We build actuator modules for a large packaging-machine manufacturer and need a compact, low-inertia AC servo motor for them. The axes start and stop all day. The motor bolts directly to a gearbox, screw or belt bracket, sometimes with oil at the joint, and is hosed down. The axes are horizontal, so nothing has to be held when power is off, but position must survive a power cut.

A drive in a cabinet feeds the motor. Power and feedback share one M23 quick-lock plug with four power and two signal contacts. Cables leave in different directions on different machines, so the fitter must be able to aim the outlet. The shaft and its key must arrive unmarked.

This is a middle-priced product. Our customer reopens the price every year, so it must be possible to take cost out later without changing the mounting face or the plug.

| Item | Target or limit |
|---|---|
| Volume | 10,000 a year |
| Torque | 2.2 N m lasting at stall, 7 N m peak |
| Output | 700 W at 4,500 rpm |
| Rating condition | on an aluminium plate 250 × 250 × 6 mm |
| Drive class | 480 V |
| Rotor inertia | at most 0.5 kg cm² |
| Shaft load | 400 N at mid-length with 150 N axial, 15,000 h at 4,500 rpm |
| Position memory | at least 3,000 turns |
| Mounting (IEC 60072) | 60 j6 pilot, 2.5 mm high; four M5 on a 75 mm circle |
| Shaft end | 11 k6 × 23 mm, key 4 × 4 × 16, M4 thread |
| Length behind mounting face | at most 190 mm, outlet facing the shaft |
| Body, without outlet | within 78 mm square |
| Outlet height above shaft axis | at most 85 mm |
| Outlet aiming | at least 270° |
| Mass | at most 3 kg |
| Protection | IP66 with plug fitted |

---

**A slim rotor inside a 75 mm bolt circle**

Three demands pull against each other: 2.2 N m at stall, little inertia, and a body that leaves room for M5 heads on a 75 mm circle. Rated output is 1.5 N m, since 700 W / 471 rad/s = 1.5 N m.

Torque grows roughly with rotor diameter squared times length, and inertia with the fourth power of diameter times length. I choose a rotor 29 mm over the magnets and 75 mm long. Taken as solid iron it has 0.41 kg cm², and balance rings, shaft ends and small parts keep the sum below 0.48. A 36 mm rotor of equal torque would be only 49 mm long, but its inertia would rise by (36/29)² = 1.54, past the limit. It would also take radial room from the copper.

The rotor has eight poles and the stator twelve teeth, each with 46 turns of 0.6 mm wire. Four coils in series make a phase. I estimate 0.49 N m per ampere of amplitude with hot magnets, so stall torque takes 4.5 A. A phase holds 4 × 8.3 m of wire, about 2.9 Ω hot, so the copper loses 1.5 × 4.5² × 2.9 = 88 W. Peak torque needs about 19 A, because the iron saturates. At 4,500 rpm the back voltage is about 190 V between lines, well inside the 480 V class.

The stator is 150 stamped sheets of 0.5 mm M400-50A, bonded together. Extruded PPSU liners 0.5 mm thick, moulded PPS end insulators and PPS wedges keep wire from steel. Epoxy poured round the windings carries their heat to the housing. A ring-shaped FR4 board joins the coil ends into three phases and a star.

The rotor core is three sintered packs on a 3 mm key, each turned 5° from the next. Twelve slots and eight poles cog every 15°, so three steps of 5° cancel most of it. Twenty-four bought NdFeB magnets are bonded on and banded with glass tape, which leaves a 0.6 mm gap to the teeth. A turned brass ring at each end takes the balancing cuts.

**Holding the stator and the shaft**

A cast housing would need draft: 1° over 124 mm adds 2.2 mm to each wall. I extrude the ribbed section in 6063-T6 instead, saw it and bore it in one chucking. The stack is 0.09 mm larger than its bore and drops in with the housing at 180 °C. Cold, that stretches the aluminium to about 0.09/59 × 70,000 = 107 MPa, which 6063-T6 bears, as it yields at 170 MPa or more. Hot running takes away 0.05 mm. The remaining grip is about 4 MPa over 13,900 mm², or 5.6 kN of friction at 0.1. Peak torque asks for 7,000/29.5 = 237 N.

The front bearing's middle lies 15 mm behind the mounting face and the rear one's 125 mm behind it. The 400 N shaft load therefore puts 400 × 136.5/110 = 496 N on the front bearing. With axial load and preload its equivalent load is about 550 N. A 6301, rated near 9.7 kN, gives (9,700/550)³ million turns, or about 20,000 h. A 6201 takes less room but would last less than half as long.

The 6301 is the fixed bearing, clamped in the flange by a stamped 301 plate. The rear 6000 slides in its pocket under a 50 N wave washer, so the housing can outgrow the shaft.

The shaft is 42CrMo4, turned and then ground between centres. Bending at the front bearing is 400 × 26.5/170 = 62 MPa. The circlip groove governs: 400 × 20.5/149 = 55 MPa, or 220 MPa with a notch factor of 4, against about 400 MPa endured in rotating bending. The output key carries 7,000/5.5 = 1,270 N on 12 × 1.5 mm of exposed flank, or 71 MPa.

The flange is gravity die-cast A356, because its hub is 10 mm thick round the bearing and has to be sound where the O-ring groove is cut. The rear shield and cover have thinner walls and are pressure die-cast in A380.

**Feedback and one outlet at the rear**

I buy an absolute optical encoder with 18 bits a turn and a geared 12-bit turn counter, which keeps its count through a power cut without a battery. A flexible coupling in front of it would add about 20 mm and use up the length limit. Its taper goes straight into the motor shaft instead, under a central M3 screw. A bent 0.3 mm spring plate stops its body from turning but lets it follow run-out and heat growth.

The outlet is a bought M23 elbow that turns 162.5° each way. Three phase leads, an earth lead and a screened data pair run from it through a nylon bush and lie in a loose loop round the encoder. The loop pays out when the elbow turns, and lets the cover stand aside while the plugs go in. Power and thermistor plugs reach the board through two windows in the shield. Earth ends in a toothed lug on the bare shield.

**Keeping water and oil out**

A double-lipped 12 × 30 × 7 nitrile seal guards the shaft. A 1.5 mm O-ring, squeezed 23%, closes the flange. A 1 mm die-cut gasket lies in a 0.75 mm rebate in the cover, so the cover's ribs land metal to metal and set its squeeze. A 2 mm gasket lies under the outlet and is squeezed 0.4 mm. The two clocking pins through the housing floor go in with sealant.

**Putting it together**

The 26 mm rear bearing passes the 30.6 mm stator bore, so rotor, both bearings and flange go in as one unit:

1. Wind the stator, solder the board, shrink the stator into the housing and pot it.
2. Press in the shield with its wave washer.
3. Lower the rotor unit on a guide rod through the shield's 18 mm hub. Without the rod the magnets would snap onto the teeth.
4. Fit the gasket and encoder, connect the leads, and close the cover with four M3 screws.
5. Press in the shaft seal, and add key, labels, the soft shaft cap and its tag.

For service, the same four cover screws give access to encoder and plugs. A new encoder needs its angle offset stored again.

**Check against the brief**

- **Stall and peak torque, 700 W output:** to be tested on the stated plate. The torque constant is an estimate, and 11 A/mm² in the wire relies on good potting.
- **480 V class:** the back voltage fits; the insulation is to be tested.
- **Inertia:** met, below 0.48 kg cm² even as solid iron, against 0.5.
- **Bearing life:** met by calculation, about 20,000 h against 15,000. Grease life is to be tested.
- **Position memory:** met, 4,096 turns against 3,000.
- **Mounting face, shaft end and plug:** met, with a 60 j6 × 2.5 pilot, four 5.8 mm holes on 75 mm, 11 k6 × 23 with key and M4, and four power and two signal pins. An M5 cap head clears the housing by about 1.2 mm.
- **Length:** met, 171 of 190 mm.
- **Body:** met, 70 of 78 mm square.
- **Outlet height:** met, 74.3 of 85 mm above the axis.
- **Aiming:** met, 325° against 270°.
- **Mass:** about 2.5 of 3 kg by estimate, so met; the first build will be weighed.
- **IP66:** to be tested with a sealed plug. The shaft seal also needs a test with oil at the joint.
- **Shaft and key unmarked on arrival:** the cap covers the key and all of the shaft end but the 3.5 mm next to the mounting face; to be tested in transport.
- **Volume and price:** tooled castings, stampings and mouldings suit 10,000 a year. The price is not costed, and must be before release. Later savings can be made behind the standard face and plug.

Two weak spots remain. The shaft is about 30 HRC under the seal lip, softer than the usual 45 HRC or more, so the lip may wear a groove sooner. This stays open: the track must be induction-hardened, which isn't in the model yet. The housing wall is only 1.75 mm round the shield, so I make just the shield's last 3.8 mm tight, with 0.05 mm of interference. That averages at most 0.05/60.5 × 70,000 = 58 MPa, a third of yield.

design.py (build123d, millimetres) builds the pieces and their assembly, and ends with product, the parts list, where each made piece names the folder of its shop programs. Its other words: bodies: what moves as one, the first standing still; joins: how the copies of a body hold; joints: a tree, each at 0 in the pose drawn; after: joints that move first; holds_by: the pair that keeps a setting, or hand, or load; loose: taken away before the rest moves; flexible: thin and springy; stops: copies that meet at the end of a range; cables: drawn only; order: each copy with the way it comes from, and how far; show: about six seconds of the product at work; stands: false if it is held, hung or bolted down; mounted: what a wall, door or bench holds; in_place: wound, tied or threaded where it sits; yearly: how many are made in a year; spec: the ratings, loads, sizes and flows of such a product; drives: what moves each axis. Part 1 of 2:

FILE: design.py
"""Low-inertia AC servo motor: 70 mm flange, 2.2 N m, 4,500 rpm, multi-turn encoder, one M23 connector.

Round pieces lie about their own z, which points from the shaft end to the cover; their y is up.
A station is a distance behind the mounting face.
"""
import functools
import math

from build123d import *


# Mounting face, IEC 60072: bolt circle 75, pilot 60 j6, shaft end 11 k6 x 23
FLANGE, FLANGE_T, FLANGE_R = 70, 9, 4
BOLT_CIRCLE, MOUNT_D = 75, 5.8
PILOT_D, PILOT_H = 60, 2.5
NOSE_D, NOSE_L = 11, 23
KEY_W, KEY_L, KEY_DEPTH, KEYWAY_L = 4, 16, 2.5, 19  # DIN 6885 A, 4 x 4 x 16
KEY_AT = KEYWAY_L - NOSE_L - KEY_L
KEY_FIT = 0.03  # interference in its P9 seat
KEY_ANGLE = 240

# Outside of the body
HOUSING_L, COVER_L = 124, 38
JOINT = FLANGE_T + HOUSING_L  # station of the cover's joint face
ACROSS, ROUND_D, FLAT_W = 68, 64, 42
MID_RIB, OUTER_RIB, RIB_FLANK = 5.3, 13.5, 20  # half width, inner edge, slope of the flanks
RIB_R, CHANNEL_R, CORNER_R = 0.7, 1.5, 4
COVER_D, COVER_PLATE, COVER_STEP, COVER_R, PAD_R, PLATE_R = 62.6, 6, 0.2, 1.5, 3, 0.6
SCREW_A, SCREW_B = 17, 30
FLANGE_SCREWS = [(SCREW_A, SCREW_B), (-SCREW_A, SCREW_B), (SCREW_B, -SCREW_A), (-SCREW_B, -SCREW_A)]
COVER_SCREWS = [(x, -y) for x, y in FLANGE_SCREWS]
LABEL, LABEL_AT, LABEL_T = (19, 36), 90.5, 0.15
RATING_LABEL, RATING_AT = (30, 60), 99  # underneath, over the two pins

# Screws, fits and casting stock
M3, M3_CORE, M3_CLEAR, M3_HEAD_BORE, M3_HEAD_DEPTH = 3, 2.5, 3.4, 6, 4
M25, M25_CORE, M25_CLEAR = 2.5, 2.05, 2.7
BODY_TAP, BODY_DRILL = 9, 11
SLIP, LEAD_IN, LEAD_L, LEAD_R = 0.05, 0.5, 1.2, 0.4  # a spigot's play; chamfer; lead-in for O-rings
CORD, GROOVE_W, GROOVE_DEPTH = 1.5, 2, 1.15
STOCK, POURED_STOCK = 0.4, 1  # on pressure and on gravity die castings

# Inside of the cover, and its gasket
COVER_WALL, ROOF_T, RIB_W, RIB_TIP, CORE_R = 2.8, 2, 4.2, 26.6, 2.1  # two ribs under the pad take the receptacle's screws
COVER_DRAFT, PLATE_DRAFT, CORE_DRAFT = 0.8, 2, 1.6
JOINT_GASKET_T, REBATE, REBATE_D, REBATE_FROM = 1, 0.75, 64.6, 22.7  # squeezed a quarter; over that height the rebate takes the whole pad
COVER_LEAD = 1.3  # the chamfer of the cover's mouth takes the rubber that the squeeze drives inward

# Bores of the housing, from the front
SPIGOT_D, STATOR_D, SHIELD_D, EXTRUDED_BORE = 57.5, 59, 60.5, 56.5
JOINT_GASKET_BORE = SPIGOT_D + 0.2
STATOR_FIT, SHIELD_FIT = 0.09, 0.05  # interference; the stator loses 0.05 of its own at running heat

# Two pins stand up through the housing's floor and clock stator and shield
PIN_D, PIN_L, PIN_TIP, PIN_ANGLE, PIN_SLOT = 2, 5, 28.75, 270, 2.2  # ISO 2338; the radius of their inner ends
STATOR_PIN, SHIELD_PIN = 104, JOINT - 9

# Front bearing, seal and keeper
FRONT_BEARING, FRONT_AT = (12, 19.5, 37, 12, 1), 9  # 6301: bore, inner ring, outside, width, chamfer
FRONT_END = FRONT_AT + FRONT_BEARING[3]
HUB_END = FRONT_END - 0.15  # the outer ring stands proud by more than its width strays, so the keeper springs onto it
SEAL_D, SEAL_W, SEAL_FLOOR, WEB_BORE = 30, 7, 7.5, 26
TRACK_D, TRACK_LEAD = 11.92, 0.2  # the seal's track, 12 h11 of DIN 3760: the bearing passes it without touching
FLANGE_GROOVE = 13
KEEPER_D, KEEPER_BORE, KEEPER_T, KEEPER_R, KEEPER_TAP, KEEPER_DRILL = 51, 27, 1.2, 22, 7.5, 9
KEEPER_ANGLES = (90, 210, 330)
CLIP_D, CLIP_W, CLIP_T = 11.5, 1.1, 1  # DIN 471, 12 x 1

# Stator: 12 slots, 46 turns of 0.6 enamelled wire on each tooth
SHEET, SHEETS, STACK_AT = 0.5, 150, 32
STACK_L = SHEET * SHEETS
STACK_END = STACK_AT + STACK_L
TEETH, FIRST_TOOTH = 12, 30
PITCH = 360 / TEETH
STATOR_BORE, TOOTH_W, SHOE_AT, YOKE_AT, SLOT_MOUTH, SLOT_R = 30.6, 4.2, 16.6, 26.5, 2.4, 0.4
NOTCH_AT, NOTCH_L, NOTCH_R = PIN_TIP - 0.15, 2, 0.25
PEG_R, PEG_D, PEG_HOLE, PEG_L = 27.2, 1.2, 1.4, 2.2
LINER_T, LINER_OVER, LINER_LIP = 0.5, 2.5, 15.4  # thickness; overhang at each end; radius of its lips in the slot's mouth
WEDGE_T, WEDGE_HEAD, WEDGE_AT, WEDGE_FROM, WEDGE_TO = 1, 1.9, 17.6, 15.6, 26.8
CHEEK_AT, CHEEK_H, WALL_R, WALL_W, WALL_H, SADDLE_R = 15.6, 6, 28.3, 11.2, 8, 1.3
WIRE, ENAMELLED, LAYER_TURNS = 0.6, 0.68, (13, 12, 10, 7, 4)  # bare, and at most over grade 2 enamel (IEC 60317)
LAYER_STEP = ENAMELLED * math.cos(math.radians(30))  # each layer lies in the grooves of the last
COIL_FROM, COIL_TO, COIL_Y = SHOE_AT + LINER_T, YOKE_AT - LINER_T, TOOTH_W / 2 + LINER_T
NTC_D, NTC_L, NTC_ANGLE = 2.6, 4.6, 135

# Connection board, potted with the winding
BOARD_D, BOARD_BORE, BOARD_T, FILL_D, RESIN_COVER = 57.6, 32, 1.6, 5, 2
BOARD_AT = STACK_END + WALL_H
BOARD_TOP = BOARD_AT + BOARD_T
TAIL_R, TAIL_HOLE, NTC_HOLE = 25.6, 0.9, 2.8
TAIL_ANGLES = [k * PITCH + side * PITCH / 4 for k in range(TEETH) for side in (-1, 1)]

# Sockets on the board, and their plugs, which go in through windows of the shield
WAY_R, POWER_ANGLE = 21, FIRST_TOOTH + TAIL_ANGLES[2]
POWER_W, SENSOR_W, PLUG_T, PLUG_L, PLUG_DEPTH = 12.8, 7, 4.4, 18, 9
SOCKET_H, SOCKET_WALL, PLUG_PLAY, BARB, WINDOW_PLAY = 12, 0.8, 0.1, 0.4, 0.6
POLE_PITCH, POST_D, POST_HOLE = 4.2, 1.1, 1.4

# Rotor: 8 poles in three packs, skewed by a third of the cogging period
POLES, PACKS, SKEW = 8, 3, 5
PACK_L = STACK_L / PACKS
CORE_AF, CORE_BORE, NIB_H = 23, 14, 0.6
ROTOR_D, MAGNET_W, MAGNET_L, MAGNET_PLAY, BAND_T = 29, 8.4, 24.8, 0.15, 0.2
RING_D, RING_T = 28, 3
BOND_GAP = 0.03  # packs and rings slide on, and are bonded with retaining compound
ROTOR_KEY_W, ROTOR_KEY_L, ROTOR_KEYWAY_L, ROTOR_KEY_DEPTH, NOTCH_DEPTH, NOTCH_PLAY = 3, 70, 74, 1.8, 1.4, 0.04  # seat and notches to DIN 6885
NOTCH_ANGLES = [k * (3 * 360 / POLES - SKEW) for k in (-1, 0, 1)]  # each pack takes the key in another notch, which sets its skew
BEARING_FIT = 0.004  # interference: the middle of k5, under bearings with C3 clearance

# Shaft
COLLAR_D, SHOULDER_D, NOSE_TAP, NOSE_DRILL = 17, 13, 10, 13
NOSE_CENTRE, NOSE_RELIEF, NOSE_RELIEF_L = 6.7, 4.3, 3.2  # centre hole DIN 332 D, M4
TAPER_D, TAPER_L, TAPER, TAPER_PILOT, TAIL_TAP, TAIL_DRILL = 7.5, 7, 1 / 3, 5, 14.5, 16.5
TAIL_CENTRE, CENTRE_SLOPE = 8.5, math.tan(math.radians(30))  # a 60 degree cone before the encoder's taper

# Rear shield, about the cover's joint face
REAR_BEARING, REAR_AT = (10, 15.1, 26, 8, 0.4), JOINT - 12  # 6000
REAR_PLAY, POCKET_LEAD, WAVE_GAP = 0.01, 1, 1.5
RIM_L, RIM_BORE, RIM_SUNK, RIM_BAND, RIM_LEAD = 12, 52, 0.05, 3.8, 0.3  # the rim ends just under the housing's face; only its last band is tight
NECK_L, WEB_T, HUB_D, HUB_L, HUB_BORE = 6, 3, 32.6, 13, 18
BOSS_D, BOSS_TO, EAR_R, EARTH_R, EARTH_ANGLE, EARTH_H = 7, 24.5, 23, 22, 315, 3
LUG_T, LUG_REACH, LUG_H, WASHER_T = 0.8, 5.4, 4, 0.6

# Encoder and its spring plate
PLATE_AT, PLATE_T, PLATE_D, PLATE_BORE = JOINT + 1, 0.3, 34, 16
LEG_R, LEG_W, LEG_SCREW = 18.6, 7, 8.5  # the legs' inner faces; their width; the height of the screws in the long pair
BEND_R, TIP_R, ROOT_R = 1.2, 2, 0.5
FOOT_AT = JOINT + NECK_L - PLATE_AT
ENCODER_AT = JOINT + NECK_L
ENCODER_D, ENCODER_L, ENCODER_SHAFT, ENCODER_SCREW_AT = 36, 26, 10, 160
PLUG, PLUG_PROUD, SOCKETS = (9, 6, 4), 4, [(0, 21), (215, 9)]  # angle and height of the data and thermistor sockets

# Leads, looped round the encoder
LEAD_D, CORE_D, JACKET_D, LOOP_R = 1.7, 0.9, 2.4, 24.5

# M23 receptacle, about the middle of its pad; x toward the rear, z up
SWIVEL_AT, SWIVEL, SWIVELLED = 151.5, 162.5, 5  # station; degrees each way; as it stands
BASE, BASE_HOLES, BASE_SEAT, BASE_SIDE, BASE_H = 28, 22.6, 3.5, 4.5, 10.5
PAD_BORE, PAD_TAP, PAD_DRILL = 16, 5.3, 6.3
GASKET, GASKET_BORE, GASKET_T, GASKET_ROOM = 26, 20, 2, 1.6  # squeezed 0.4, twice what the sheet strays
BUSH_BORE, BUSH_L, BUSH_HEAD, BUSH_HEAD_T = 14.4, 8.5, 18, 1.5
ELBOW_D, ELBOW_H, ELBOW_FRONT, ELBOW_BACK, ELBOW_NECK, SPINDLE_D = 27.5, 26.3, -19.5, 15, 24.5, 20
CROWN_W, CROWN_H, FLUTE_L, FLUTE_AT = 10, 14, 24, -5  # the flat along the lid's top, from the plug's axis; the flutes beside it
MOUTH, BARREL_D, BARREL_BORE, BARREL_END, INSERT_FACE, CRIMP_END = -38.5, 22, 20.4, -13.5, -26, -11.5
BAND_D, BAND_FROM, BAND_TO = 23, MOUTH + 5, MOUTH + 14.5
LOCK_ANGLE, LOCK_LAND, LOCK_STEP, LOCK_DEPTHS, LOCK_L = 130, 16, 15, (0.4, 0.9), 7.5  # a pair of pockets beside a land; degrees of the land and of each step
LOCKS = 2  # pairs round the band
POWER_CONTACT, SIGNAL_CONTACT = (2, MOUTH + 0.8), (1, MOUTH + 1)  # diameter and tip
POWER_PINS = [(3, 4.5), (-3, 4.5), (-6, -1), (6, -1)]  # U, V, W, earth
SIGNAL_PINS, EMPTY_PINS = [(0, -7.3), (-3.4, -5.9)], [(3.4, -5.9), (0, -3.6), (0, 0)]

# Shipping items
CAP_D, CAP_FROM, CAP_TO, CAP_DOME, OVAL = 13.8, -3.5, -25.8, 5.5, 0.55  # OVAL: how full the dome is
RIDGE_D, RIDGE_AT, RIDGE_TO, RIDGE_DOME, RIDGE_BLEND = 7.6, 5.2, -23.6, 6, 3  # the swelling over the key
CAP_GRIP, CAP_WALL, CAP_PLAY = 0.1, 1.2, 0.1
TAG_W, TAG_L, TAG_FLARE, TAG_NECK, TAG_T, TAG_R = 66, 60, 30, 9, 0.4, 3
TAG_AT, TAG_ANGLE, TAG_LEAN, TAG_YAW = -8.4, 58, 8, 3.5
TAG_HOLE, TAG_HOLE_AT = 3, 4.5
TIE_D = 0.7
# The tag's wire, as (station, radius, angle): its long end, through the tag, once round the cap, back through the tag, its short end
TIE_WAY = [(-14.3, 9.4, 188), (-12.1, 7.5, 150), (-10.6, 7.5, 110), (-9.5, 8.9, 79), (-8.7, 10.1, 66), (-7.7, 10.4, 62), (-6.9, 9.8, 68), (-7.2, 8.4, 84), (-8.1, 7.3, 115),
           (-8.1, 7.2, 150), (-7.6, 7.4, 190), (-7, 8.6, 218), (-6.8, 9.3, 240), (-6.8, 8.6, 262), (-6.9, 7.4, 290), (-6.8, 7.2, 335), (-6.5, 7.6, 15), (-6.5, 9.2, 41),
           (-7.7, 10.4, 54), (-9.8, 9.4, 54), (-12.4, 8.7, 58)]


def polar(r, angle):
    return r * math.cos(math.radians(angle)), r * math.sin(math.radians(angle))


def turned(profile, mode=Mode.ADD):
    """Revolves an outline of (radius, z) about z, in the part that is being built."""
    revolve(Face(Wire.make_polygon([(r, 0, z) for r, z in profile])), Axis.Z, mode=mode)


def drilled(d, depth, core=None, core_depth=None):
    """A blind hole down from z = 0, with its drill's point: plain, or a thread of d over a deeper core hole."""
    core, core_depth = core or d, core_depth or depth
    step = [(d / 2, -depth), (core / 2, -depth)] if core < d else []
    outline = [(0, 0), (d / 2, 0), *step, (core / 2, -core_depth), (0, -core_depth - core / 2 / math.tan(math.radians(70)))]
    return Solid.revolve(Face(Wire.make_polygon([(r, 0, z) for r, z in outline])), 360, Axis.Z)


def groove(bore, z):
    """The groove of a 1.5 O-ring that seals in that bore: squeezed 23%, filled 77%."""
    r = bore / 2 - GROOVE_DEPTH
    return [(r, z - GROOVE_W / 2), (bore, z - GROOVE_W / 2), (bore, z + GROOVE_W / 2), (r, z + GROOVE_W / 2)]


def rims(part, z, beyond=10):
    """The round edges at that height whose radius is larger than beyond."""
    return [e for e in part.edges().filter_by(GeomType.CIRCLE) if abs(e.center().Z - z) < 0.01 and e.radius > beyond]


FLIP = Rot(180, 0, 0)


# ---------------------------------------------------------------- body

@functools.cache
def ribbed_section(less=0.0):
    """A round with a flat above and below and three ribs on each side."""
    x, y, foot = ACROSS / 2 - less, FLAT_W / 2 - less, 12
    run = foot * math.tan(math.radians(RIB_FLANK))
    with BuildSketch() as section:
        Circle(ROUND_D / 2 - less)
        Rectangle(2 * y, 2 * x)
        Polygon((x - foot, -MID_RIB - run + less), (x, -MID_RIB + less), (x, MID_RIB - less), (x - foot, MID_RIB + run - less), align=None)
        Polygon((x - foot, OUTER_RIB - run + less), (x, OUTER_RIB + less), (x, y), (x - foot, y), align=None)
        mirror(about=Plane.XZ)
        mirror(about=Plane.YZ)
        for low, high, radius in ((y - 0.01, x, CORNER_R), (1, OUTER_RIB, CHANNEL_R)):
            fillet([v for v in section.vertices() if low < abs(v.Y) < high and math.hypot(v.X, v.Y) < ROUND_D / 2 + 0.01], radius)
        fillet([v for v in section.vertices() if abs(max(abs(v.X), abs(v.Y)) - x) < 0.01], RIB_R)
    return section.sketch


RIM_SEAT = JOINT - RIM_L - FLANGE_T
HOUSING_BORE = [(SPIGOT_D / 2 + LEAD_R, 0), (SPIGOT_D / 2, LEAD_L), (SPIGOT_D / 2, STACK_AT - FLANGE_T), (STATOR_D / 2, STACK_AT - FLANGE_T),
                (STATOR_D / 2, RIM_SEAT - 0.6), (STATOR_D / 2 + 0.2, RIM_SEAT), (SHIELD_D / 2, RIM_SEAT),
                (SHIELD_D / 2, HOUSING_L - RIM_LEAD), (SHIELD_D / 2 + RIM_LEAD, HOUSING_L)]


def make_housing():
    with BuildPart() as housing:
        extrude(ribbed_section(), HOUSING_L)
        turned([(0, 0), *HOUSING_BORE, (0, HOUSING_L)], Mode.SUBTRACT)
        with Locations([Pos(x, y, 0) * FLIP for x, y in FLANGE_SCREWS], [Pos(x, y, HOUSING_L) for x, y in COVER_SCREWS]):
            add(drilled(M3, BODY_TAP, M3_CORE, BODY_DRILL), mode=Mode.SUBTRACT)
        with Locations([Pos(0, -ACROSS / 2, station - FLANGE_T) * Rot(90, 0, 0) for station in (STATOR_PIN, SHIELD_PIN)]):
            Hole(PIN_D / 2, ACROSS / 4)
    return housing.part


MOUNT_HOLES = [polar(BOLT_CIRCLE / 2, 45 + 90 * k) for k in range(4)]
KEEPER_SCREWS = [polar(KEEPER_R, a) for a in KEEPER_ANGLES]
FLANGE_FRONT = [(FLANGE, 0), (PILOT_D / 2, 0), (PILOT_D / 2, LEAD_IN - PILOT_H), (PILOT_D / 2 - LEAD_IN, -PILOT_H)]
FLANGE_BACK = [((SPIGOT_D - SLIP) / 2 - LEAD_IN, HUB_END), ((SPIGOT_D - SLIP) / 2, HUB_END - LEAD_IN), ((SPIGOT_D - SLIP) / 2, FLANGE_T), (FLANGE, FLANGE_T)]
SEAL_SEAT = [(SEAL_D / 2 + LEAD_R, -PILOT_H), (SEAL_D / 2, LEAD_L - PILOT_H), (SEAL_D / 2, SEAL_FLOOR), (WEB_BORE / 2, SEAL_FLOOR)]
BEARING_SEAT = [(WEB_BORE / 2, FRONT_AT), (FRONT_BEARING[2] / 2, FRONT_AT), (FRONT_BEARING[2] / 2, HUB_END - LEAD_IN), (FRONT_BEARING[2] / 2 + LEAD_IN, HUB_END)]


@functools.cache
def flange_casting():
    """The flange as it leaves the gravity die, parted at its mounting face."""
    front, back = -PILOT_H - POURED_STOCK, HUB_END + POURED_STOCK
    pilot, spigot = PILOT_D / 2 + POURED_STOCK, SPIGOT_D / 2 + POURED_STOCK
    seal, seat, web = (d / 2 - POURED_STOCK for d in (SEAL_D, FRONT_BEARING[2], WEB_BORE))
    with BuildPart() as casting:
        with BuildSketch(Plane.XY.offset(-POURED_STOCK)):
            RectangleRounded(FLANGE + 0.1, FLANGE + 0.1, FLANGE_R)
        extrude(amount=FLANGE_T + 2 * POURED_STOCK, taper=1.6)
        turned([(0, front), (pilot, front), (pilot + 0.2, -POURED_STOCK), (0, -POURED_STOCK)])
        turned([(0, FLANGE_T), (spigot + 0.4, FLANGE_T), (spigot, back), (0, back)])
        turned([(0, front), (seal, front), (seal - 0.5, SEAL_FLOOR - POURED_STOCK), (web - 0.3, SEAL_FLOOR - POURED_STOCK), (web, FRONT_AT + POURED_STOCK),
                (seat - 0.5, FRONT_AT + POURED_STOCK), (seat, back), (0, back)], Mode.SUBTRACT)
        fillet([*rims(casting, -POURED_STOCK), *rims(casting, FLANGE_T + POURED_STOCK),
                *rims(casting, SEAL_FLOOR - POURED_STOCK, web), *rims(casting, FRONT_AT + POURED_STOCK, web + 0.1)], 1.5)
    return casting.part


def make_front_flange():
    with BuildPart() as flange:
        add(flange_casting())
        turned([*FLANGE_FRONT, *SEAL_SEAT, *BEARING_SEAT, *FLANGE_BACK], Mode.INTERSECT)
        turned(groove(SPIGOT_D, FLANGE_GROOVE), Mode.SUBTRACT)
        with Locations(MOUNT_HOLES):
            Hole(MOUNT_D / 2)
        with Locations([Pos(x, y, 0) * FLIP for x, y in FLANGE_SCREWS]):
            CounterBoreHole(M3_CLEAR / 2, M3_HEAD_BORE / 2, M3_HEAD_DEPTH, FLANGE_T)
        with Locations([(x, y, HUB_END) for x, y in KEEPER_SCREWS]):
            add(drilled(M25, KEEPER_TAP, M25_CORE, KEEPER_DRILL), mode=Mode.SUBTRACT)
    return flange.part


POCKET_END = REAR_AT + REAR_BEARING[3] + WAVE_GAP - JOINT
PILOT_R, BAND_R, POCKET_SEAT = (SHIELD_D - SLIP) / 2, (SHIELD_D + SHIELD_FIT) / 2, (REAR_BEARING[2] + REAR_PLAY) / 2
SHIELD_OUTSIDE = [(PILOT_R - 0.15, -RIM_L), (PILOT_R, LEAD_IN - RIM_L), (PILOT_R, -RIM_BAND - LEAD_IN), (BAND_R, -RIM_BAND), (BAND_R, -RIM_SUNK)]
SHIELD_NECK = [((SPIGOT_D - SLIP) / 2, -RIM_SUNK), ((SPIGOT_D - SLIP) / 2, NECK_L - LEAD_IN), ((SPIGOT_D - SLIP) / 2 - LEAD_IN, NECK_L)]
SHIELD_SEAT = [(HUB_BORE / 2, POCKET_END), (POCKET_SEAT, POCKET_END), (POCKET_SEAT, POCKET_LEAD - HUB_L), (POCKET_SEAT + LEAD_IN, -HUB_L)]
EAR_SCREWS, EARTH_SCREW = [(EAR_R, 0), (-EAR_R, 0)], polar(EARTH_R, EARTH_ANGLE)


@functools.cache
def shield_casting():
    """The rear shield as it leaves the die, parted at the back of its web"""
    rim, neck, bore, seat = SHIELD_D / 2 + STOCK, SPIGOT_D / 2 + STOCK, RIM_BORE / 2, REAR_BEARING[2] / 2 - 0.3
    with BuildPart() as casting:
        turned([(HUB_BORE / 2 - 0.6, 0), (HUB_BORE / 2 - 0.3, POCKET_END - STOCK), (seat - 0.5, POCKET_END - STOCK), (seat, -HUB_L - STOCK),
                (HUB_D / 2 - 0.55, -HUB_L - STOCK), (HUB_D / 2, -WEB_T), (bore, -WEB_T), (bore + 0.6, -RIM_L - STOCK), (rim, -RIM_L - STOCK), (rim + 0.35, 0),
                (rim + 0.25, STOCK), (neck + 0.25, STOCK), (neck, NECK_L + STOCK), (bore, NECK_L + STOCK), (bore - 0.4, 0)])
        fillet([*rims(casting, -WEB_T), *rims(casting, POCKET_END - STOCK)], 1)
        for r, angles, height, taper in ((EAR_R, (0, 180), NECK_L + STOCK, 4), (EARTH_R, (EARTH_ANGLE,), EARTH_H, 5)):
            with BuildSketch():  # bosses that run into the neck
                for angle in angles:
                    with PolarLocations((r + BOSS_TO) / 2, 1, angle):
                        SlotCenterToCenter(BOSS_TO - r, BOSS_D)
            extrude(amount=height, taper=taper)
        fillet(casting.faces().filter_by(Plane.XY).filter_by_position(Axis.Z, -0.01, 0.01)[0].outer_wire().edges(), 0.6)
        with BuildSketch():  # windows for the power plug and the thermistor's plug
            for angle, width in ((POWER_ANGLE, POWER_W), (NTC_ANGLE, SENSOR_W)):
                with PolarLocations(WAY_R, 1, angle):
                    RectangleRounded(PLUG_T + 2 * WINDOW_PLAY, width + 2 * WINDOW_PLAY, 1.2)
        extrude(amount=-WEB_T, taper=-5.5, mode=Mode.SUBTRACT)
        slot_end, mouth = SHIELD_PIN + PIN_D / 2 + 0.3 - JOINT, PIN_SLOT / 2 + 0.4
        with BuildSketch(Plane.XZ):  # the slot that drops over the housing's pin before the band bites
            Polygon((-mouth, -HUB_L), (mouth, -HUB_L), (PIN_SLOT / 2, slot_end), (-PIN_SLOT / 2, slot_end), align=None)
        slot = extrude(amount=SHIELD_D, mode=Mode.PRIVATE)
        add(split(slot, Plane.XZ.offset(WAY_R), mode=Mode.PRIVATE), mode=Mode.SUBTRACT)
    return casting.part


def make_rear_shield():
    with BuildPart() as shield:
        add(shield_casting())
        turned([*SHIELD_OUTSIDE, *SHIELD_NECK, (HUB_BORE / 2, NECK_L), *SHIELD_SEAT, (WAY_R, -HUB_L), (WAY_R, -RIM_L)], Mode.INTERSECT)
        with Locations(*EAR_SCREWS, EARTH_SCREW):
            Hole(M3 / 2)
    return shield.part


COVER_SEAT = [(SPIGOT_D / 2 + COVER_LEAD, REBATE), (SPIGOT_D / 2, REBATE + COVER_LEAD), (SPIGOT_D / 2, NECK_L + 0.5)]
PAD = Plane(origin=(0, ACROSS / 2, SWIVEL_AT - JOINT), x_dir=(0, 0, 1), z_dir=(0, 1, 0))
BASE_SCREWS = [(i * BASE_HOLES / 2, j * BASE_HOLES / 2) for i in (-1, 1) for j in (-1, 1)]


@functools.cache
def cover_core():
    """The room inside follows barrel and pad at an even wall, but for the two ribs"""
    roof = ACROSS / 2 - ROOF_T
    with BuildPart() as core:
        with BuildSketch(Plane.XY.offset(-STOCK)) as room:
            Circle(SPIGOT_D / 2 - STOCK)
            Rectangle(FLAT_W - 2 * COVER_WALL, roof, align=(Align.CENTER, Align.MIN))
            with Locations([(side * BASE_HOLES / 2, roof) for side in (-1, 1)]):
                SlotOverall(2 * (roof - RIB_TIP), RIB_W, rotation=90, mode=Mode.SUBTRACT)
            fillet([v for v in room.vertices() if abs(v.Y - roof) < 0.01], CORE_R)
            fillet([v for v in room.vertices() if abs(abs(v.X) + COVER_WALL - FLAT_W / 2) < 0.01 and v.Y < RIB_TIP], CORE_R)
        extrude(amount=COVER_L + STOCK - COVER_WALL)
        draft([f for f in core.faces() if abs(f.normal_at().Z) < 0.1], Plane.XY.offset(-STOCK), CORE_DRAFT)
        fillet(core.edges().group_by(Axis.Z)[-1], 1)
    return core.part


@functools.cache
def cover_casting():
    """The encoder cover as it leaves the pressure die, parted at its joint face."""
    top = ACROSS / 2 + 2 * STOCK
    parting, core = Plane.XY.offset(-STOCK), cover_core()
    with BuildPart() as casting:
        extrude(parting * ribbed_section(COVER_STEP), COVER_PLATE + PLATE_R + STOCK)
        draft([f for f in casting.faces() if abs(f.normal_at().Z) < 0.1], parting, PLATE_DRAFT)
        with BuildSketch(Plane.XZ):  # the plate's back runs into the barrel with a radius
            with Locations((COVER_D / 2 - 0.15, COVER_PLATE)):
                RectangleRounded(COVER_D, COVER_PLATE, PLATE_R, align=(Align.MIN, Align.MIN))
        revolve(axis=Axis.Z, mode=Mode.SUBTRACT)
        split(bisect_by=PAD.offset(-5), keep=Keep.BOTTOM)
        with BuildSketch(parting) as barrel:
            Circle(COVER_D / 2)
            Rectangle(FLAT_W, top, align=(Align.CENTER, Align.MIN))
            fillet(barrel.vertices().group_by(Axis.Y)[-1], PAD_R)
            fillet([v for v in barrel.vertices() if 15 < v.Y < ROUND_D / 2 - 5], 1)
        extrude(amount=COVER_L + STOCK, taper=COVER_DRAFT)
        fillet(casting.edges().group_by(Axis.Z)[-1], COVER_R)
        add(core, mode=Mode.SUBTRACT)
    return casting.part


def make_encoder_cover():
    """Its ribs land on the housing, metal to metal, and set the squeeze of the gasket in the rebate between them."""
    with BuildPart() as cover:
        add(cover_casting())
        split(bisect_by=Plane.XY)
        split(bisect_by=PAD, keep=Keep.BOTTOM)
        with BuildSketch():
            Circle(REBATE_D / 2)
            with Locations((0, REBATE_FROM)):
                Rectangle(ACROSS, ACROSS / 2, align=(Align.CENTER, Align.MIN))
        extrude(amount=REBATE, mode=Mode.SUBTRACT)
        turned([(0, REBATE), *COVER_SEAT, (0, COVER_SEAT[-1][1])], Mode.SUBTRACT)
        with Locations([(x, y, COVER_PLATE) for x, y in COVER_SCREWS]):
            Hole(M3_CLEAR / 2, COVER_PLATE)
        with Locations(PAD):
            Hole(PAD_BORE / 2, ACROSS / 4)
            with Locations(BASE_SCREWS):
                add(drilled(M3, PAD_TAP, M3_CORE, PAD_DRILL), mode=Mode.SUBTRACT)
    return cover.part


def make_cover_gasket():
    """The shield's neck centres it; it lies on the housing's end and the shield's rim, and its edge lies in the seam"""
    with BuildPart() as gasket:
        with BuildSketch() as outline:
            Circle(ROUND_D / 2)
            Rectangle(FLAT_W, ACROSS / 2, align=(Align.CENTER, Align.MIN))
            fillet([v for v in outline.vertices() if v.Y > FLAT_W / 2], RIB_R)
            Circle(JOINT_GASKET_BORE / 2, mode=Mode.SUBTRACT)
        extrude(amount=JOINT_GASKET_T)
    return gasket.part


def make_bearing_keeper():
    with BuildPart() as keeper:
        with BuildSketch():
            Circle(KEEPER_D / 2)
            Circle(KEEPER_BORE / 2, mode=Mode.SUBTRACT)
            with Locations(KEEPER_SCREWS):
                Circle(M25_CLEAR / 2, mode=Mode.SUBTRACT)
        extrude(amount=KEEPER_T)
    return keeper.part


def make_label(size):
    with BuildPart() as label:
        with BuildSketch():
            RectangleRounded(size[1], size[0], 2.5)
        extrude(amount=LABEL_T)
    return label.part


# ---------------------------------------------------------------- stator

MID_SLOT = Rot(0, 0, PITCH / 2)
NOTCH_ANGLE = PIN_ANGLE - FIRST_TOOTH
LINER_L = STACK_L + 2 * LINER_OVER


def lip(x):
    """A point on the flank of the slot's mouth, beside the tooth on +x."""
    return x, x * math.tan(math.radians(PITCH / 2)) - SLOT_MOUTH / 2 / math.cos(math.radians(PITCH / 2))


def slot_outline():
    """One slot, between the tooth on +x and the next: (x, y, corner radius)."""
    side = [(*lip(STATOR_BORE / 2 - 1.5), 0), (*lip(SHOE_AT), SLOT_R), (SHOE_AT, TOOTH_W / 2, SLOT_R), (YOKE_AT, TOOTH_W / 2, SLOT_R)]
    c, s = polar(1, PITCH)
    return [*side, (YOKE_AT, YOKE_AT * math.tan(math.radians(PITCH / 2)), SLOT_R), *[(x * c + y * s, x * s - y * c, r) for x, y, r in reversed(side)]]


def slot_section():
    with BuildSketch() as slot:
        Polygon(*[(x, y) for x, y, r in slot_outline()], align=None)
        fillet([v for v in slot.vertices() if math.hypot(v.X, v.Y) > STATOR_BORE / 2], SLOT_R)
    return slot.sketch


def stator_section():
    slot = slot_section()
    with BuildSketch() as section:
        Circle((STATOR_D + STATOR_FIT) / 2)
        Circle(STATOR_BORE / 2, mode=Mode.SUBTRACT)
        with PolarLocations(0, TEETH):
            add(slot, mode=Mode.SUBTRACT)
        with PolarLocations(NOTCH_AT + NOTCH_L / 2, 1, NOTCH_ANGLE):  # lines the sheets up in the stack, and the stack on the housing's pin
            RectangleRounded(NOTCH_L, PIN_SLOT, NOTCH_R, mode=Mode.SUBTRACT)
    return section.sketch


def make_stator_lamination():
    """Electrical steel M400-50A; a phosphate coat and the adhesive insulate each sheet from the next."""
    with BuildPart() as lamination:
        extrude(stator_section(), SHEET)
        with PolarLocations(PEG_R, TEETH):
            Hole(PEG_HOLE / 2)
    return lamination.part


def cheek_section(to):
    """The inner cheek follows the tooth's shoe."""
    side = [lip(CHEEK_AT), lip(to)]
    with BuildSketch() as cheek:
        Polygon(*[(x, -y) for x, y in side], *reversed(side), align=None)
        fillet(cheek.vertices().group_by(Axis.X)[-1], SLOT_R)
    return cheek.sketch


def wall_section(start):
    with BuildSketch() as wall:
        Circle(WALL_R)
        with Locations((start, 0)):
            Rectangle(WALL_R, WALL_W, align=(Align.MIN, Align.CENTER), mode=Mode.INTERSECT)
    return wall.sketch


def make_tooth_insulator():
    """Caps one end of a tooth: a foot that the liners lap, a rounded saddle between two cheeks, a peg for the stack and one for the board."""
    shoe, yoke, cheek, wall = cheek_section(SHOE_AT), wall_section(YOKE_AT), cheek_section(COIL_FROM), wall_section(COIL_TO)
    with BuildPart() as insulator:
        with BuildSketch():
            add([shoe, yoke])
            with Locations((SHOE_AT, 0)):
                Rectangle(YOKE_AT - SHOE_AT, TOOTH_W, align=(Align.MIN, Align.CENTER))
        extrude(amount=LINER_OVER)
        for section, height in ((cheek, CHEEK_H), (wall, WALL_H)):
            upright = extrude(Pos(0, 0, LINER_OVER) * section, height - LINER_OVER, dir=(0, 0, 1), mode=Mode.PRIVATE).solid()
            add(upright.draft([f for f in upright.faces() if abs(f.normal_at().Z) < 0.1], Plane.XY.offset(LINER_OVER), 1))
        with BuildSketch(Plane(origin=(SHOE_AT, 0, LINER_OVER), x_dir=(0, 1, 0), z_dir=(1, 0, 0))):
            SlotOverall(2 * COIL_Y, 2 * SADDLE_R)
            split(bisect_by=Plane.XZ, keep=Keep.BOTTOM)
        extrude(amount=YOKE_AT - SHOE_AT)
        with Locations((PEG_R, 0, WALL_H / 2)):
            Cylinder(PEG_D / 2, WALL_H + 2 * PEG_L)
        chamfer(insulator.edges().group_by(Axis.Z)[0] + insulator.edges().group_by(Axis.Z)[-1], 0.25)
    return insulator.part


def liner_section():
    slot = slot_section()
    with BuildSketch() as liner:
        add(slot)
        offset(slot, -LINER_T, mode=Mode.SUBTRACT)
        with Locations(MID_SLOT):
            Rectangle(2 * LINER_LIP, 2 * SLOT_MOUTH, mode=Mode.SUBTRACT)
    return liner.sketch


def make_slot_liner():
    """Lines the whole slot without a joint and turns round both shoes into its mouth: 2.6 of path from wire to steel there, 3 at the ends.
    An extrusion of PPSU, which lasts at 180 C"""
    with BuildPart() as liner:
        extrude(liner_section(), LINER_L / 2, both=True)
    return liner.part


def wedge_section():
    with BuildSketch() as wedge:
        with Locations(((WEDGE_FROM + WEDGE_TO) / 2, 0)):
            SlotOverall(WEDGE_TO - WEDGE_FROM, WEDGE_T)
        with Locations((WEDGE_AT, 0)):
            Circle(WEDGE_HEAD / 2)
    return wedge.sketch


def make_slot_wedge():
    """Slid into the needle's way after winding, until it is level with the front insulators: its blade parts the two phases, and its head shuts the mouth."""
    with BuildPart() as wedge:
        extrude(Pos(0, 0, LINER_L / 2) * wedge_section(), LINER_L - LINER_OVER + WALL_H, dir=(0, 0, -1))
    return wedge.part


def round_the_tooth(corners):
    """What an outline of (x, y) fills along both flanks of a tooth and over its two saddles."""
    flat, end = COIL_Y - SADDLE_R, LINER_L / 2
    with BuildPart() as loop:
        with BuildSketch(Plane.XY.offset(end)) as side:
            Polygon(*corners, align=None)
        section, corner = side.sketch.face(), Axis((0, flat, end), (1, 0, 0))
        extrude(amount=-LINER_L)
        revolve(section, corner, 90)
        top = section.rotate(corner, 90)
        extrude(top, 2 * flat, dir=(0, -1, 0))
        revolve(top.translate((0, -2 * flat, 0)), Axis((0, -flat, end), (1, 0, 0)), 90)
        add(loop.part.rotate(Axis.X, 180))
    return loop.part


def coil_outline():
    """Over the last turn of each layer, from the tooth's shoe out to the yoke; every other layer is set off by half a turn."""
    first = COIL_TO - LAYER_TURNS[0] * ENAMELLED
    outline = [(first, COIL_Y), (first, COIL_Y + ENAMELLED / 2)]
    for layer, turns in enumerate(LAYER_TURNS[1:], 1):
        x, y = COIL_TO - (turns + layer % 2 / 2) * ENAMELLED, COIL_Y + ENAMELLED + layer * LAYER_STEP
        outline += [(x, y - LAYER_STEP), (x + ENAMELLED / 2, y)]
    return [*outline, (COIL_TO, y), (COIL_TO, COIL_Y)]


def make_coil():
    """Five layers, shorter as the slot narrows, leave 1.2 between the coils for a 1.1 needle."""
    return round_the_tooth(coil_outline())


BOARD_PEGS = [polar(PEG_R, k * PITCH) for k in range(TEETH)]
BOARD_TAILS = [polar(TAIL_R, a) for a in TAIL_ANGLES]
BOARD_FILLS = [polar(BOARD_D / 2, (k + 0.5) * PITCH) for k in range(TEETH)]
HEADER_PLACE, NTC_PLACE = (Rot(0, 0, angle - FIRST_TOOTH) * Pos(WAY_R, 0, 0) for angle in (POWER_ANGLE, NTC_ANGLE))
BOARD_POSTS = [tuple((HEADER_PLACE * Pos(0, k * POLE_PITCH)).position)[:2] for k in (-1, 0, 1)]
BOARD_NTC = polar(WAY_R, NTC_ANGLE - FIRST_TOOTH)


def board_outline():
    """The potting mandrel passes its bore; resin runs down and air comes up through a notch over each slot."""
    with BuildSketch() as outline:
        Circle(BOARD_D / 2)
        Circle(BOARD_BORE / 2, mode=Mode.SUBTRACT)
        with Locations(BOARD_FILLS):
            Circle(FILL_D / 2, mode=Mode.SUBTRACT)
    return outline.sketch


def make_connection_board():
    outline = board_outline()
    with BuildPart() as board:
        with BuildSketch():
            add(outline)
            for d, places in ((PEG_HOLE, BOARD_PEGS), (TAIL_HOLE, BOARD_TAILS), (POST_HOLE, BOARD_POSTS), (NTC_HOLE, [BOARD_NTC])):
                with Locations(places):
                    Circle(d / 2, mode=Mode.SUBTRACT)
        extrude(amount=BOARD_T)
    return board.part


ON_FLOOR = (Align.CENTER, Align.CENTER, Align.MIN)


def make_board_plug(width, play=0.0):
    """A cut corner keys it, and a ramped barb latches in the socket's wall; its nose is at z = 0."""
    face = PLUG_T / 2
    with BuildPart() as plug:
        Box(PLUG_T + play, width + play, PLUG_L, align=ON_FLOOR)
        with Locations((-face, width / 2, 0)):
            Box(2.4 - play, 2.4 - play, PLUG_L, align=ON_FLOOR, mode=Mode.SUBTRACT)
        with BuildSketch(Plane.XZ):
            Polygon((face, 4 - play), (face + BARB + play, 5.5), (face + BARB + play, 6.5), (face, 7 + play), align=None)
        extrude(amount=1.5 + play, both=True)
    return plug.part


def socket_block(width):
    with BuildPart() as block:
        Box(PLUG_T + 2 * SOCKET_WALL, width + 2 * SOCKET_WALL, SOCKET_H, align=ON_FLOOR)
    return block.part


def board_socket(width):
    with BuildPart() as socket:
        add(socket_block(width))
        with Locations((0, 0, SOCKET_H - PLUG_DEPTH)):
            add(make_board_plug(width, PLUG_PLAY), mode=Mode.SUBTRACT)
    return socket.part


def header_posts():
    with BuildPart() as posts:
        with GridLocations(0, POLE_PITCH, 1, 3):
            Cylinder(POST_D / 2, BOARD_T + 0.5, align=(Align.CENTER, Align.CENTER, Align.MAX))
    return posts.part


def make_power_header():
    with BuildPart() as header:
        add(board_socket(POWER_W))
        add(header_posts())
    return header.part


def sensor_probe():
    with BuildPart() as probe:
        Cylinder(NTC_D / 2, NTC_L, align=(Align.CENTER, Align.CENTER, Align.MAX))
        fillet(probe.edges().group_by(Axis.Z)[0], 1.2)
    return probe.part


def make_thermistor():
    """Its sleeve hangs through the board between two end turns, with 0.7 of resin to each."""
    with BuildPart() as thermistor:
        add(board_socket(SENSOR_W))
        add(sensor_probe())
    return thermistor.part


def make_stator_resin():
    """Poured from the rear under vacuum, round a mandrel whose foot shuts the front bore, until it covers the board's solder joints"""
    stack, wall = STACK_L / 2, STACK_L / 2 + WALL_H
    top, wedge = wall + BOARD_T + RESIN_COVER, make_slot_wedge()
    steps = [(COIL_FROM, y) for x, y in coil_outline()[:2]] + coil_outline()[2:]
    with BuildPart() as tooth:
        add(round_the_tooth(steps))
        with BuildSketch(Plane.YZ.offset(COIL_FROM)):
            RectangleRounded(2 * COIL_Y, LINER_L + 2 * SADDLE_R, SADDLE_R)
        extrude(amount=COIL_TO - COIL_FROM)
        extrude(cheek_section(COIL_FROM), stack + CHEEK_H, both=True)
        extrude(wall_section(COIL_TO), wall, both=True)
        with Locations((PEG_R, 0, 0)):
            Cylinder(PEG_D / 2, 2 * (wall + PEG_L))
    with BuildPart() as resin:
        turned([(STATOR_BORE / 2, -wall), (SPIGOT_D / 2, -wall), (SPIGOT_D / 2, -stack), (STATOR_D / 2, -stack), (STATOR_D / 2, top), (STATOR_BORE / 2, top)])
        extrude(stator_section(), stack, both=True, mode=Mode.SUBTRACT)
        with PolarLocations(NOTCH_AT + NOTCH_L / 2, 1, NOTCH_ANGLE):
            Box(NOTCH_L, PIN_SLOT, STACK_L, mode=Mode.SUBTRACT)
        with PolarLocations(0, TEETH):
            add(tooth.part, mode=Mode.SUBTRACT)
            add(make_slot_liner(), mode=Mode.SUBTRACT)
        with PolarLocations(0, TEETH, PITCH / 2):
            add(wedge, mode=Mode.SUBTRACT)
        extrude(Pos(0, 0, wall) * board_outline(), BOARD_T, mode=Mode.SUBTRACT)
        with Locations([(x, y, wall) for x, y in BOARD_TAILS]):
            Hole(TAIL_HOLE / 2, 2)
        for place, parts in ((HEADER_PLACE, (socket_block(POWER_W), header_posts())), (NTC_PLACE, (socket_block(SENSOR_W), sensor_probe()))):
            with Locations(Pos(0, 0, wall + BOARD_T) * place):
                for part in parts:
                    add(part, mode=Mode.SUBTRACT)
    return resin.part


# ---------------------------------------------------------------- rotor

FRONT_R, REAR_R, SEAT_R = (FRONT_BEARING[0] + BEARING_FIT) / 2, (REAR_BEARING[0] + BEARING_FIT) / 2, (CORE_BORE - BOND_GAP) / 2
COLLAR_END, SEAT_END, CLIP_AT = STACK_AT - RING_T, STACK_END + RING_T + 1, FRONT_AT - CLIP_W
ROTOR_KEY_AT, ROTOR_KEY_FLOOR = STACK_AT + STACK_L / 2, CORE_BORE / 2 - ROTOR_KEY_DEPTH
SHAFT_FRONT = [(NOSE_D / 2 - LEAD_IN, -NOSE_L), (NOSE_D / 2, LEAD_IN - NOSE_L), (NOSE_D / 2, 0), (TRACK_D / 2 - TRACK_LEAD, 0), (TRACK_D / 2, 2 * TRACK_LEAD),
               (TRACK_D / 2, FRONT_AT - LEAD_IN), (FRONT_R, FRONT_AT - LEAD_IN), (FRONT_R, FRONT_END), (COLLAR_D / 2 - 0.3, FRONT_END), (COLLAR_D / 2, FRONT_END + 0.3)]
SHAFT_BACK = [(COLLAR_D / 2, COLLAR_END), (SEAT_R, COLLAR_END), (SEAT_R, SEAT_END), (SHOULDER_D / 2, SEAT_END + 2), (SHOULDER_D / 2, REAR_AT), (REAR_R, REAR_AT),
              (REAR_R, JOINT - 0.3), (REAR_R - 0.3, JOINT)]
CONE_L = (TAIL_CENTRE - TAPER_D) / (2 * CENTRE_SLOPE - TAPER)
SHAFT_TAPER = [(TAIL_CENTRE / 2, JOINT), ((TAPER_D - TAPER * CONE_L) / 2, JOINT - CONE_L), ((TAPER_D - TAPER * TAPER_L) / 2, JOINT - TAPER_L)]  # 1:3, for the encoder
SHAFT_CENTRE = [(NOSE_CENTRE / 2, -NOSE_L), (NOSE_RELIEF / 2, (NOSE_CENTRE - NOSE_RELIEF) / 2 / CENTRE_SLOPE - NOSE_L), (NOSE_RELIEF / 2, NOSE_RELIEF_L - NOSE_L)]


def make_shaft():
    """42CrMo4 as sold, about 30 HRC; all seats and the seal's track are ground between its two centres."""
    with BuildPart() as shaft:
        turned([(0, NOSE_RELIEF_L - NOSE_L), *reversed(SHAFT_CENTRE), *SHAFT_FRONT, *SHAFT_BACK, *SHAFT_TAPER, (0, JOINT - TAPER_L)])
        turned([(CLIP_D / 2, CLIP_AT), (COLLAR_D, CLIP_AT), (COLLAR_D, FRONT_AT), (CLIP_D / 2, FRONT_AT)], Mode.SUBTRACT)
        with Locations(Pos(0, 0, -NOSE_L) * FLIP):
            add(drilled(4, NOSE_TAP, 3.3, NOSE_DRILL), mode=Mode.SUBTRACT)
        with Locations((0, 0, JOINT)):
            add(drilled(TAPER_PILOT, TAPER_L), mode=Mode.SUBTRACT)
            add(drilled(M3, TAIL_TAP, M3_CORE, TAIL_DRILL), mode=Mode.SUBTRACT)
        for floor, middle, length, width in ((NOSE_D / 2 - KEY_DEPTH, -NOSE_L, 2 * KEYWAY_L, KEY_W), (ROTOR_KEY_FLOOR, ROTOR_KEY_AT, ROTOR_KEYWAY_L, ROTOR_KEY_W)):
            with BuildSketch(Plane.YZ.offset(floor)):
                with Locations((0, middle)):
                    SlotOverall(length, width - KEY_FIT, rotation=90)
            extrude(amount=width, mode=Mode.SUBTRACT)
    return shaft.part


PACK_BORE = [(CORE_BORE / 2 + LEAD_IN, 0), (CORE_BORE / 2, LEAD_IN), (CORE_BORE / 2, PACK_L - LEAD_IN), (CORE_BORE / 2 + LEAD_IN, PACK_L)]


def core_outline():
    """An octagon with a nib at each corner, which places the magnets."""
    x, y = CORE_AF / 2, MAGNET_W / 2 + MAGNET_PLAY
    out, aside = polar(NIB_H, 180 / POLES)
    pole = ((x + out, -y - aside), (x, -y), (x, y), (x + out, y + aside))
    return [(u * c - v * s, u * s + v * c) for c, s in (polar(1, k * 360 / POLES) for k in range(POLES)) for u, v in pole]


def pack_notches():
    with BuildSketch() as notches:
        for angle in NOTCH_ANGLES:
            with PolarLocations(CORE_BORE / 2, 1, angle):
                RectangleRounded(2 * NOTCH_DEPTH, ROTOR_KEY_W + NOTCH_PLAY, 0.3)
    return notches.sketch


def make_rotor_pack():
    with BuildPart() as pack:
        with BuildSketch():
            Polygon(*core_outline(), align=None)
        extrude(amount=PACK_L)
        turned([(0, 0), *PACK_BORE, (0, PACK_L)], Mode.SUBTRACT)
        extrude(pack_notches(), PACK_L, mode=Mode.SUBTRACT)
    return pack.part


def make_magnet():
    with BuildPart() as magnet:
        with BuildSketch():
            Circle(ROTOR_D / 2)
            with Locations((CORE_AF / 2, 0)):
                Rectangle(ROTOR_D, MAGNET_W, align=(Align.MIN, Align.CENTER), mode=Mode.INTERSECT)
        extrude(amount=MAGNET_L / 2, both=True)
    return magnet.part


def make_magnet_band():
    with BuildPart() as band:
        turned([(ROTOR_D / 2, 0), (ROTOR_D / 2 + BAND_T, 0), (ROTOR_D / 2 + BAND_T, STACK_L), (ROTOR_D / 2, STACK_L)])
    return band.part


RING_BORE = [(CORE_BORE / 2 + LEAD_IN, RING_T), (CORE_BORE / 2, RING_T - LEAD_IN), (CORE_BORE / 2, LEAD_IN), (CORE_BORE / 2 + LEAD_IN, 0)]

def make_balance_ring():
    with BuildPart() as ring:
        turned([(RING_D / 2, 0), (RING_D / 2, RING_T), *RING_BORE])
    return ring.part


def make_key():
    with BuildPart() as key:
        with BuildSketch(Plane.YZ):
            with Locations((0, KEY_L / 2)):
                SlotOverall(KEY_L, KEY_W, rotation=90)
        extrude(amount=KEY_W)
        chamfer(key.faces().filter_by(Plane.YZ).edges(), 0.2)
    return key.part


def make_rotor_key():
    with BuildPart() as key:
        Box(ROTOR_KEY_W, ROTOR_KEY_W, ROTOR_KEY_L, align=(Align.MIN, Align.CENTER, Align.MIN))
        chamfer(key.edges(), 0.2)
    return key.part


# ---------------------------------------------------------------- encoder

LEG_PLACES = [Rot(0, 0, angle) * Pos(LEG_R, 0, 0) * Rot(0, 90, 0) for angle in (90, 270)]  # z points out through each long leg


def make_spring_plate():
    """A ring with two pairs of bent legs at right angles: the footed pair stands on the shield, the long pair holds the encoder's sides.
    Each pair is stiff in its own plane and gives across it, so the encoder cannot turn (280 N m/rad) but follows the shaft's run-out
    (under 200 N/mm) and growth (10 N/mm)."""
    t, r, root = PLATE_T, LEG_R, LEG_R - BEND_R - 2
    foot = [(r + t, FOOT_AT), (EAR_R + LEG_W / 2, FOOT_AT), (EAR_R + LEG_W / 2, FOOT_AT + t), (r, FOOT_AT + t)]
    tip = [(r + t, LEG_SCREW + LEG_W / 2), (r, LEG_SCREW + LEG_W / 2)]
    with BuildPart() as plate:
        for plane, end in ((Plane.XZ, foot), (Plane.YZ, tip)):
            with BuildSketch(plane) as leg:
                Polygon((root, 0), (r + t, 0), *end, (r, t), (root, t), align=None)
                for corner, radius in (((r, t), BEND_R), ((r + t, 0), BEND_R + t), ((r + t, FOOT_AT), BEND_R), ((r, FOOT_AT + t), BEND_R + t)):
                    if bend := [v for v in leg.vertices() if math.dist((v.X, v.Y), corner) < 0.01]:
                        fillet(bend, radius)
                mirror(about=Plane.YZ)
            extrude(amount=LEG_W / 2, both=True)
        fillet([e for e in plate.edges() if abs(e.length - t) < 0.01 and (e.center().Z > LEG_SCREW or abs(e.center().X) > EAR_R)], TIP_R)
        with BuildSketch():
            Circle(PLATE_D / 2)
            Circle(PLATE_BORE / 2, mode=Mode.SUBTRACT)
        extrude(amount=t)
        fillet([e for e in plate.edges().filter_by(Axis.Z) if abs(math.hypot(e.center().X, e.center().Y) - PLATE_D / 2) < 0.01 and abs(e.center().Y) > 1], ROOT_R)
        with Locations([(x, y, FOOT_AT + t) for x, y in EAR_SCREWS]):
            Hole(M3_CLEAR / 2, 1)
        with Locations([Pos(0, 0, LEG_SCREW) * place for place in LEG_PLACES]):
            Cylinder(M25_CLEAR / 2, 1, mode=Mode.SUBTRACT)
    return plate.part


def socket_place(angle, z):
    return Rot(0, 0, angle) * Pos(ENCODER_D / 2 + PLUG_PROUD - PLUG[0], 0, z)


ENCODER_PADS = [Pos(0, 0, PLATE_AT + LEG_SCREW - ENCODER_AT) * place for place in LEG_PLACES]


def make_encoder_body():
    with BuildPart() as body:
        r, bore = ENCODER_D / 2, ENCODER_SHAFT / 2 + 0.05
        turned([(bore, 0), (r - 0.5, 0), (r, 0.5), (r, 14), (r - 0.4, 14), (r - 0.4, 14.6), (r, 14.6), (r, ENCODER_L - 1), (r - 1, ENCODER_L), (bore, ENCODER_L)])
        with Locations(ENCODER_PADS):
            Cylinder(2.5, 2, align=(Align.CENTER, Align.CENTER, Align.MAX))
            Hole(2.5 / 2, 6)
        with Locations([socket_place(*s) for s in SOCKETS]):
            add(make_encoder_plug(PLUG_PLAY), mode=Mode.SUBTRACT)
    return body.part


def make_encoder_plug(play=0.0):
    """Two poles, keyed by a rib and latched by a ramped barb; its leads leave at the side."""
    face = -PLUG[2] / 2
    with BuildPart() as plug:
        Box(PLUG[0], PLUG[1] + play, PLUG[2] + play, align=(Align.MIN, Align.CENTER, Align.CENTER))
        with Locations((0, 1.5, PLUG[2] / 2)):
            Box(PLUG[0], 1 + play, 1.2 + play, align=(Align.MIN, Align.CENTER, Align.CENTER))
        with BuildSketch(Plane.XZ):
            Polygon((0.8 - play, face), (2.3, face - BARB - play), (3, face - BARB - play), (3.5 + play, face), align=None)
        extrude(amount=1.5 + play, both=True)
    return plug.part


def make_encoder_shaft():
    with BuildPart() as shaft:
        tip, root, end = JOINT - TAPER_L + 1 - ENCODER_AT, JOINT + 1 - ENCODER_AT, ENCODER_SCREW_AT - ENCODER_AT
        small, large = (TAPER_D - TAPER * (TAPER_L - 1)) / 2, (TAPER_D + TAPER) / 2
        turned([(1.6, tip), (small, tip), (large, root), (ENCODER_SHAFT / 2, root), (ENCODER_SHAFT / 2, end), (1.6, end)])
    return shaft.part


# ---------------------------------------------------------------- receptacle

LUG = 180 - SWIVEL  # degrees that each of the two stop lugs takes
RACE_Z, RACE_H, RACE_R = 5.5, 2.5, SPINDLE_D / 2 + 1.3
PLUG_AXIS = Plane(origin=(0, 0, ELBOW_H), x_dir=(0, 1, 0), z_dir=(1, 0, 0))
BARREL_RIM = BARREL_D + 1.7  # shut in by elbow and lid
INSERT_BEAD = [(BARREL_BORE / 2 + r, BARREL_END - z) for r, z in ((0, 5), (0.4, 4.4), (0.4, 3), (0, 3))]
LID_SCREW, LID_SEAT, LID_BOSS = (10, 0, ELBOW_H + CROWN_H), 2.2, 5.5  # depths of its head's seat and of the elbow's boss


def stop_lug(angle, r):
    section = Face(Wire.make_polygon([(SPINDLE_D / 2 - 0.5 + r[0], 0, RACE_Z), (r[1], 0, RACE_Z), (r[1], 0, RACE_Z + RACE_H), (SPINDLE_D / 2 - 0.5 + r[0], 0, RACE_Z + RACE_H)]))
    return Solid.revolve(section.rotate(Axis.Z, angle - LUG / 2), LUG, Axis.Z)


def make_receptacle_base():
    with BuildPart() as base:
        with BuildSketch():
            RectangleRounded(BASE, BASE, 2.7)
        extrude(amount=BASE_H - 1.5)
        turned([(0, 0), (BASE * 0.72, 0), (BASE * 0.72, BASE_SIDE - 1), (ELBOW_D / 2, BASE_H - 1.5), (0, BASE_H - 1.5)], Mode.INTERSECT)
        turned([(0, BASE_SIDE), (ELBOW_NECK / 2 + 0.7, BASE_SIDE), (ELBOW_NECK / 2 + 0.7, BASE_H - 0.5), (ELBOW_NECK / 2 + 0.2, BASE_H), (0, BASE_H)])
        with Locations([(x, y, BASE_SEAT) for x, y in BASE_SCREWS]):
            Cylinder(3.1, BASE_H, align=(Align.CENTER, Align.CENTER, Align.MIN), mode=Mode.SUBTRACT)
            Hole(3.2 / 2)
        r = SPINDLE_D / 2 + 0.03
        turned([(0, 0), (PAD_BORE / 2, 0), (PAD_BORE / 2, 3), (r, 3), (r, RACE_Z - 0.03), (RACE_R + 0.05, RACE_Z - 0.03), (RACE_R + 0.05, RACE_Z + RACE_H + 0.03),
                (r, RACE_Z + RACE_H + 0.03), (r, BASE_H), (0, BASE_H)], Mode.SUBTRACT)
        add(stop_lug(0, (0.55, RACE_R + 0.5)))
        with BuildSketch():
            Circle(GASKET / 2 + 0.5)
        extrude(amount=GASKET_ROOM, mode=Mode.SUBTRACT)
    return base.part


@functools.cache
def elbow_shell():
    """Elbow and lid as one: a barrel with a flat crown that narrows to an upright back, on a round neck."""
    with BuildPart() as shell:
        with BuildSketch(PLUG_AXIS.offset(ELBOW_FRONT)):
            Circle(ELBOW_D / 2)
        extrude(amount=-ELBOW_FRONT - 3)
        for x, w, low, r in ((-3, ELBOW_D, ELBOW_D / 2, None), (ELBOW_BACK, 19, 11.5, 7)):
            with BuildSketch(PLUG_AXIS.offset(x)):
                with Locations((0, (ELBOW_D / 2 - low) / 2)):
                    RectangleRounded(w, ELBOW_D / 2 + low, r) if r else Circle(w / 2)
        loft()
        with BuildSketch(PLUG_AXIS.offset(ELBOW_FRONT)):
            with Locations((0, CROWN_H)):
                RectangleRounded(CROWN_W, 6, 1, align=(Align.CENTER, Align.MAX))
        extrude(amount=ELBOW_BACK - ELBOW_FRONT)
        with BuildSketch():
            with Locations((ELBOW_BACK, 0)):
                RectangleRounded(4 * ELBOW_D, ELBOW_D + 0.2, ELBOW_D / 2 - 2, align=(Align.MAX, Align.CENTER))
        extrude(amount=2 * ELBOW_H, mode=Mode.INTERSECT)
        turned([(0, BASE_H), (ELBOW_NECK / 2, BASE_H), (ELBOW_NECK / 2, ELBOW_H - 2), (ELBOW_NECK / 2 - 3, ELBOW_H + 4), (0, ELBOW_H + 4)])
        with Locations([(-7, side * (ELBOW_D / 2 + 0.1), ELBOW_H) for side in (-1, 1)]):  # spanner flats
            Box(5, 2, 12, mode=Mode.SUBTRACT)
        for angle in (38, 52, 128, 142):  # grip flutes
            with Locations(PLUG_AXIS * Pos(*polar(ELBOW_D / 2 + 0.45, angle), FLUTE_AT)):
                Cylinder(0.9, FLUTE_L, mode=Mode.SUBTRACT)
        turned([(0, 0), (PAD_BORE / 2, 0), (PAD_BORE / 2, ELBOW_H + 5), (PAD_BORE / 2 - 3, ELBOW_H + 8), (0, ELBOW_H + 8)], Mode.SUBTRACT)
        for d, start, end in ((BARREL_D + 0.5, ELBOW_FRONT, BARREL_END), (BARREL_RIM, BARREL_END - 1.2, BARREL_END), (BARREL_BORE - 1.4, ELBOW_FRONT, -1)):
            with BuildSketch(PLUG_AXIS.offset(start)):
                Circle(d / 2)
            extrude(amount=end - start, mode=Mode.SUBTRACT)
        with Locations(LID_SCREW):
            CounterBoreHole(M25_CLEAR / 2, 2.7, LID_SEAT, LID_BOSS)
            Hole(2.5 / 2, LID_BOSS + 6)
    return shell.part


def lid_side():
    """What lies above and behind the lid's seam, but for the boss that its screw goes into."""
    with BuildPart() as side:
        with BuildSketch(Plane.XZ):
            Polygon((ELBOW_FRONT - 1, ELBOW_H + 5.5), (5, ELBOW_H + 5.5), (10.5, ELBOW_H + 2), (10.5, ELBOW_H - 4), (14, BASE_H + 2), (ELBOW_D, BASE_H + 2),
                    (ELBOW_D, 2 * ELBOW_H), (ELBOW_FRONT - 1, 2 * ELBOW_H), align=None)
        extrude(amount=ELBOW_D, both=True)
        with Locations(Pos(*LID_SCREW) * Pos(0, 0, -LID_BOSS)):
            Cylinder(2.4, ELBOW_D / 2, align=(Align.CENTER, Align.CENTER, Align.MAX), mode=Mode.SUBTRACT)
    return side.part
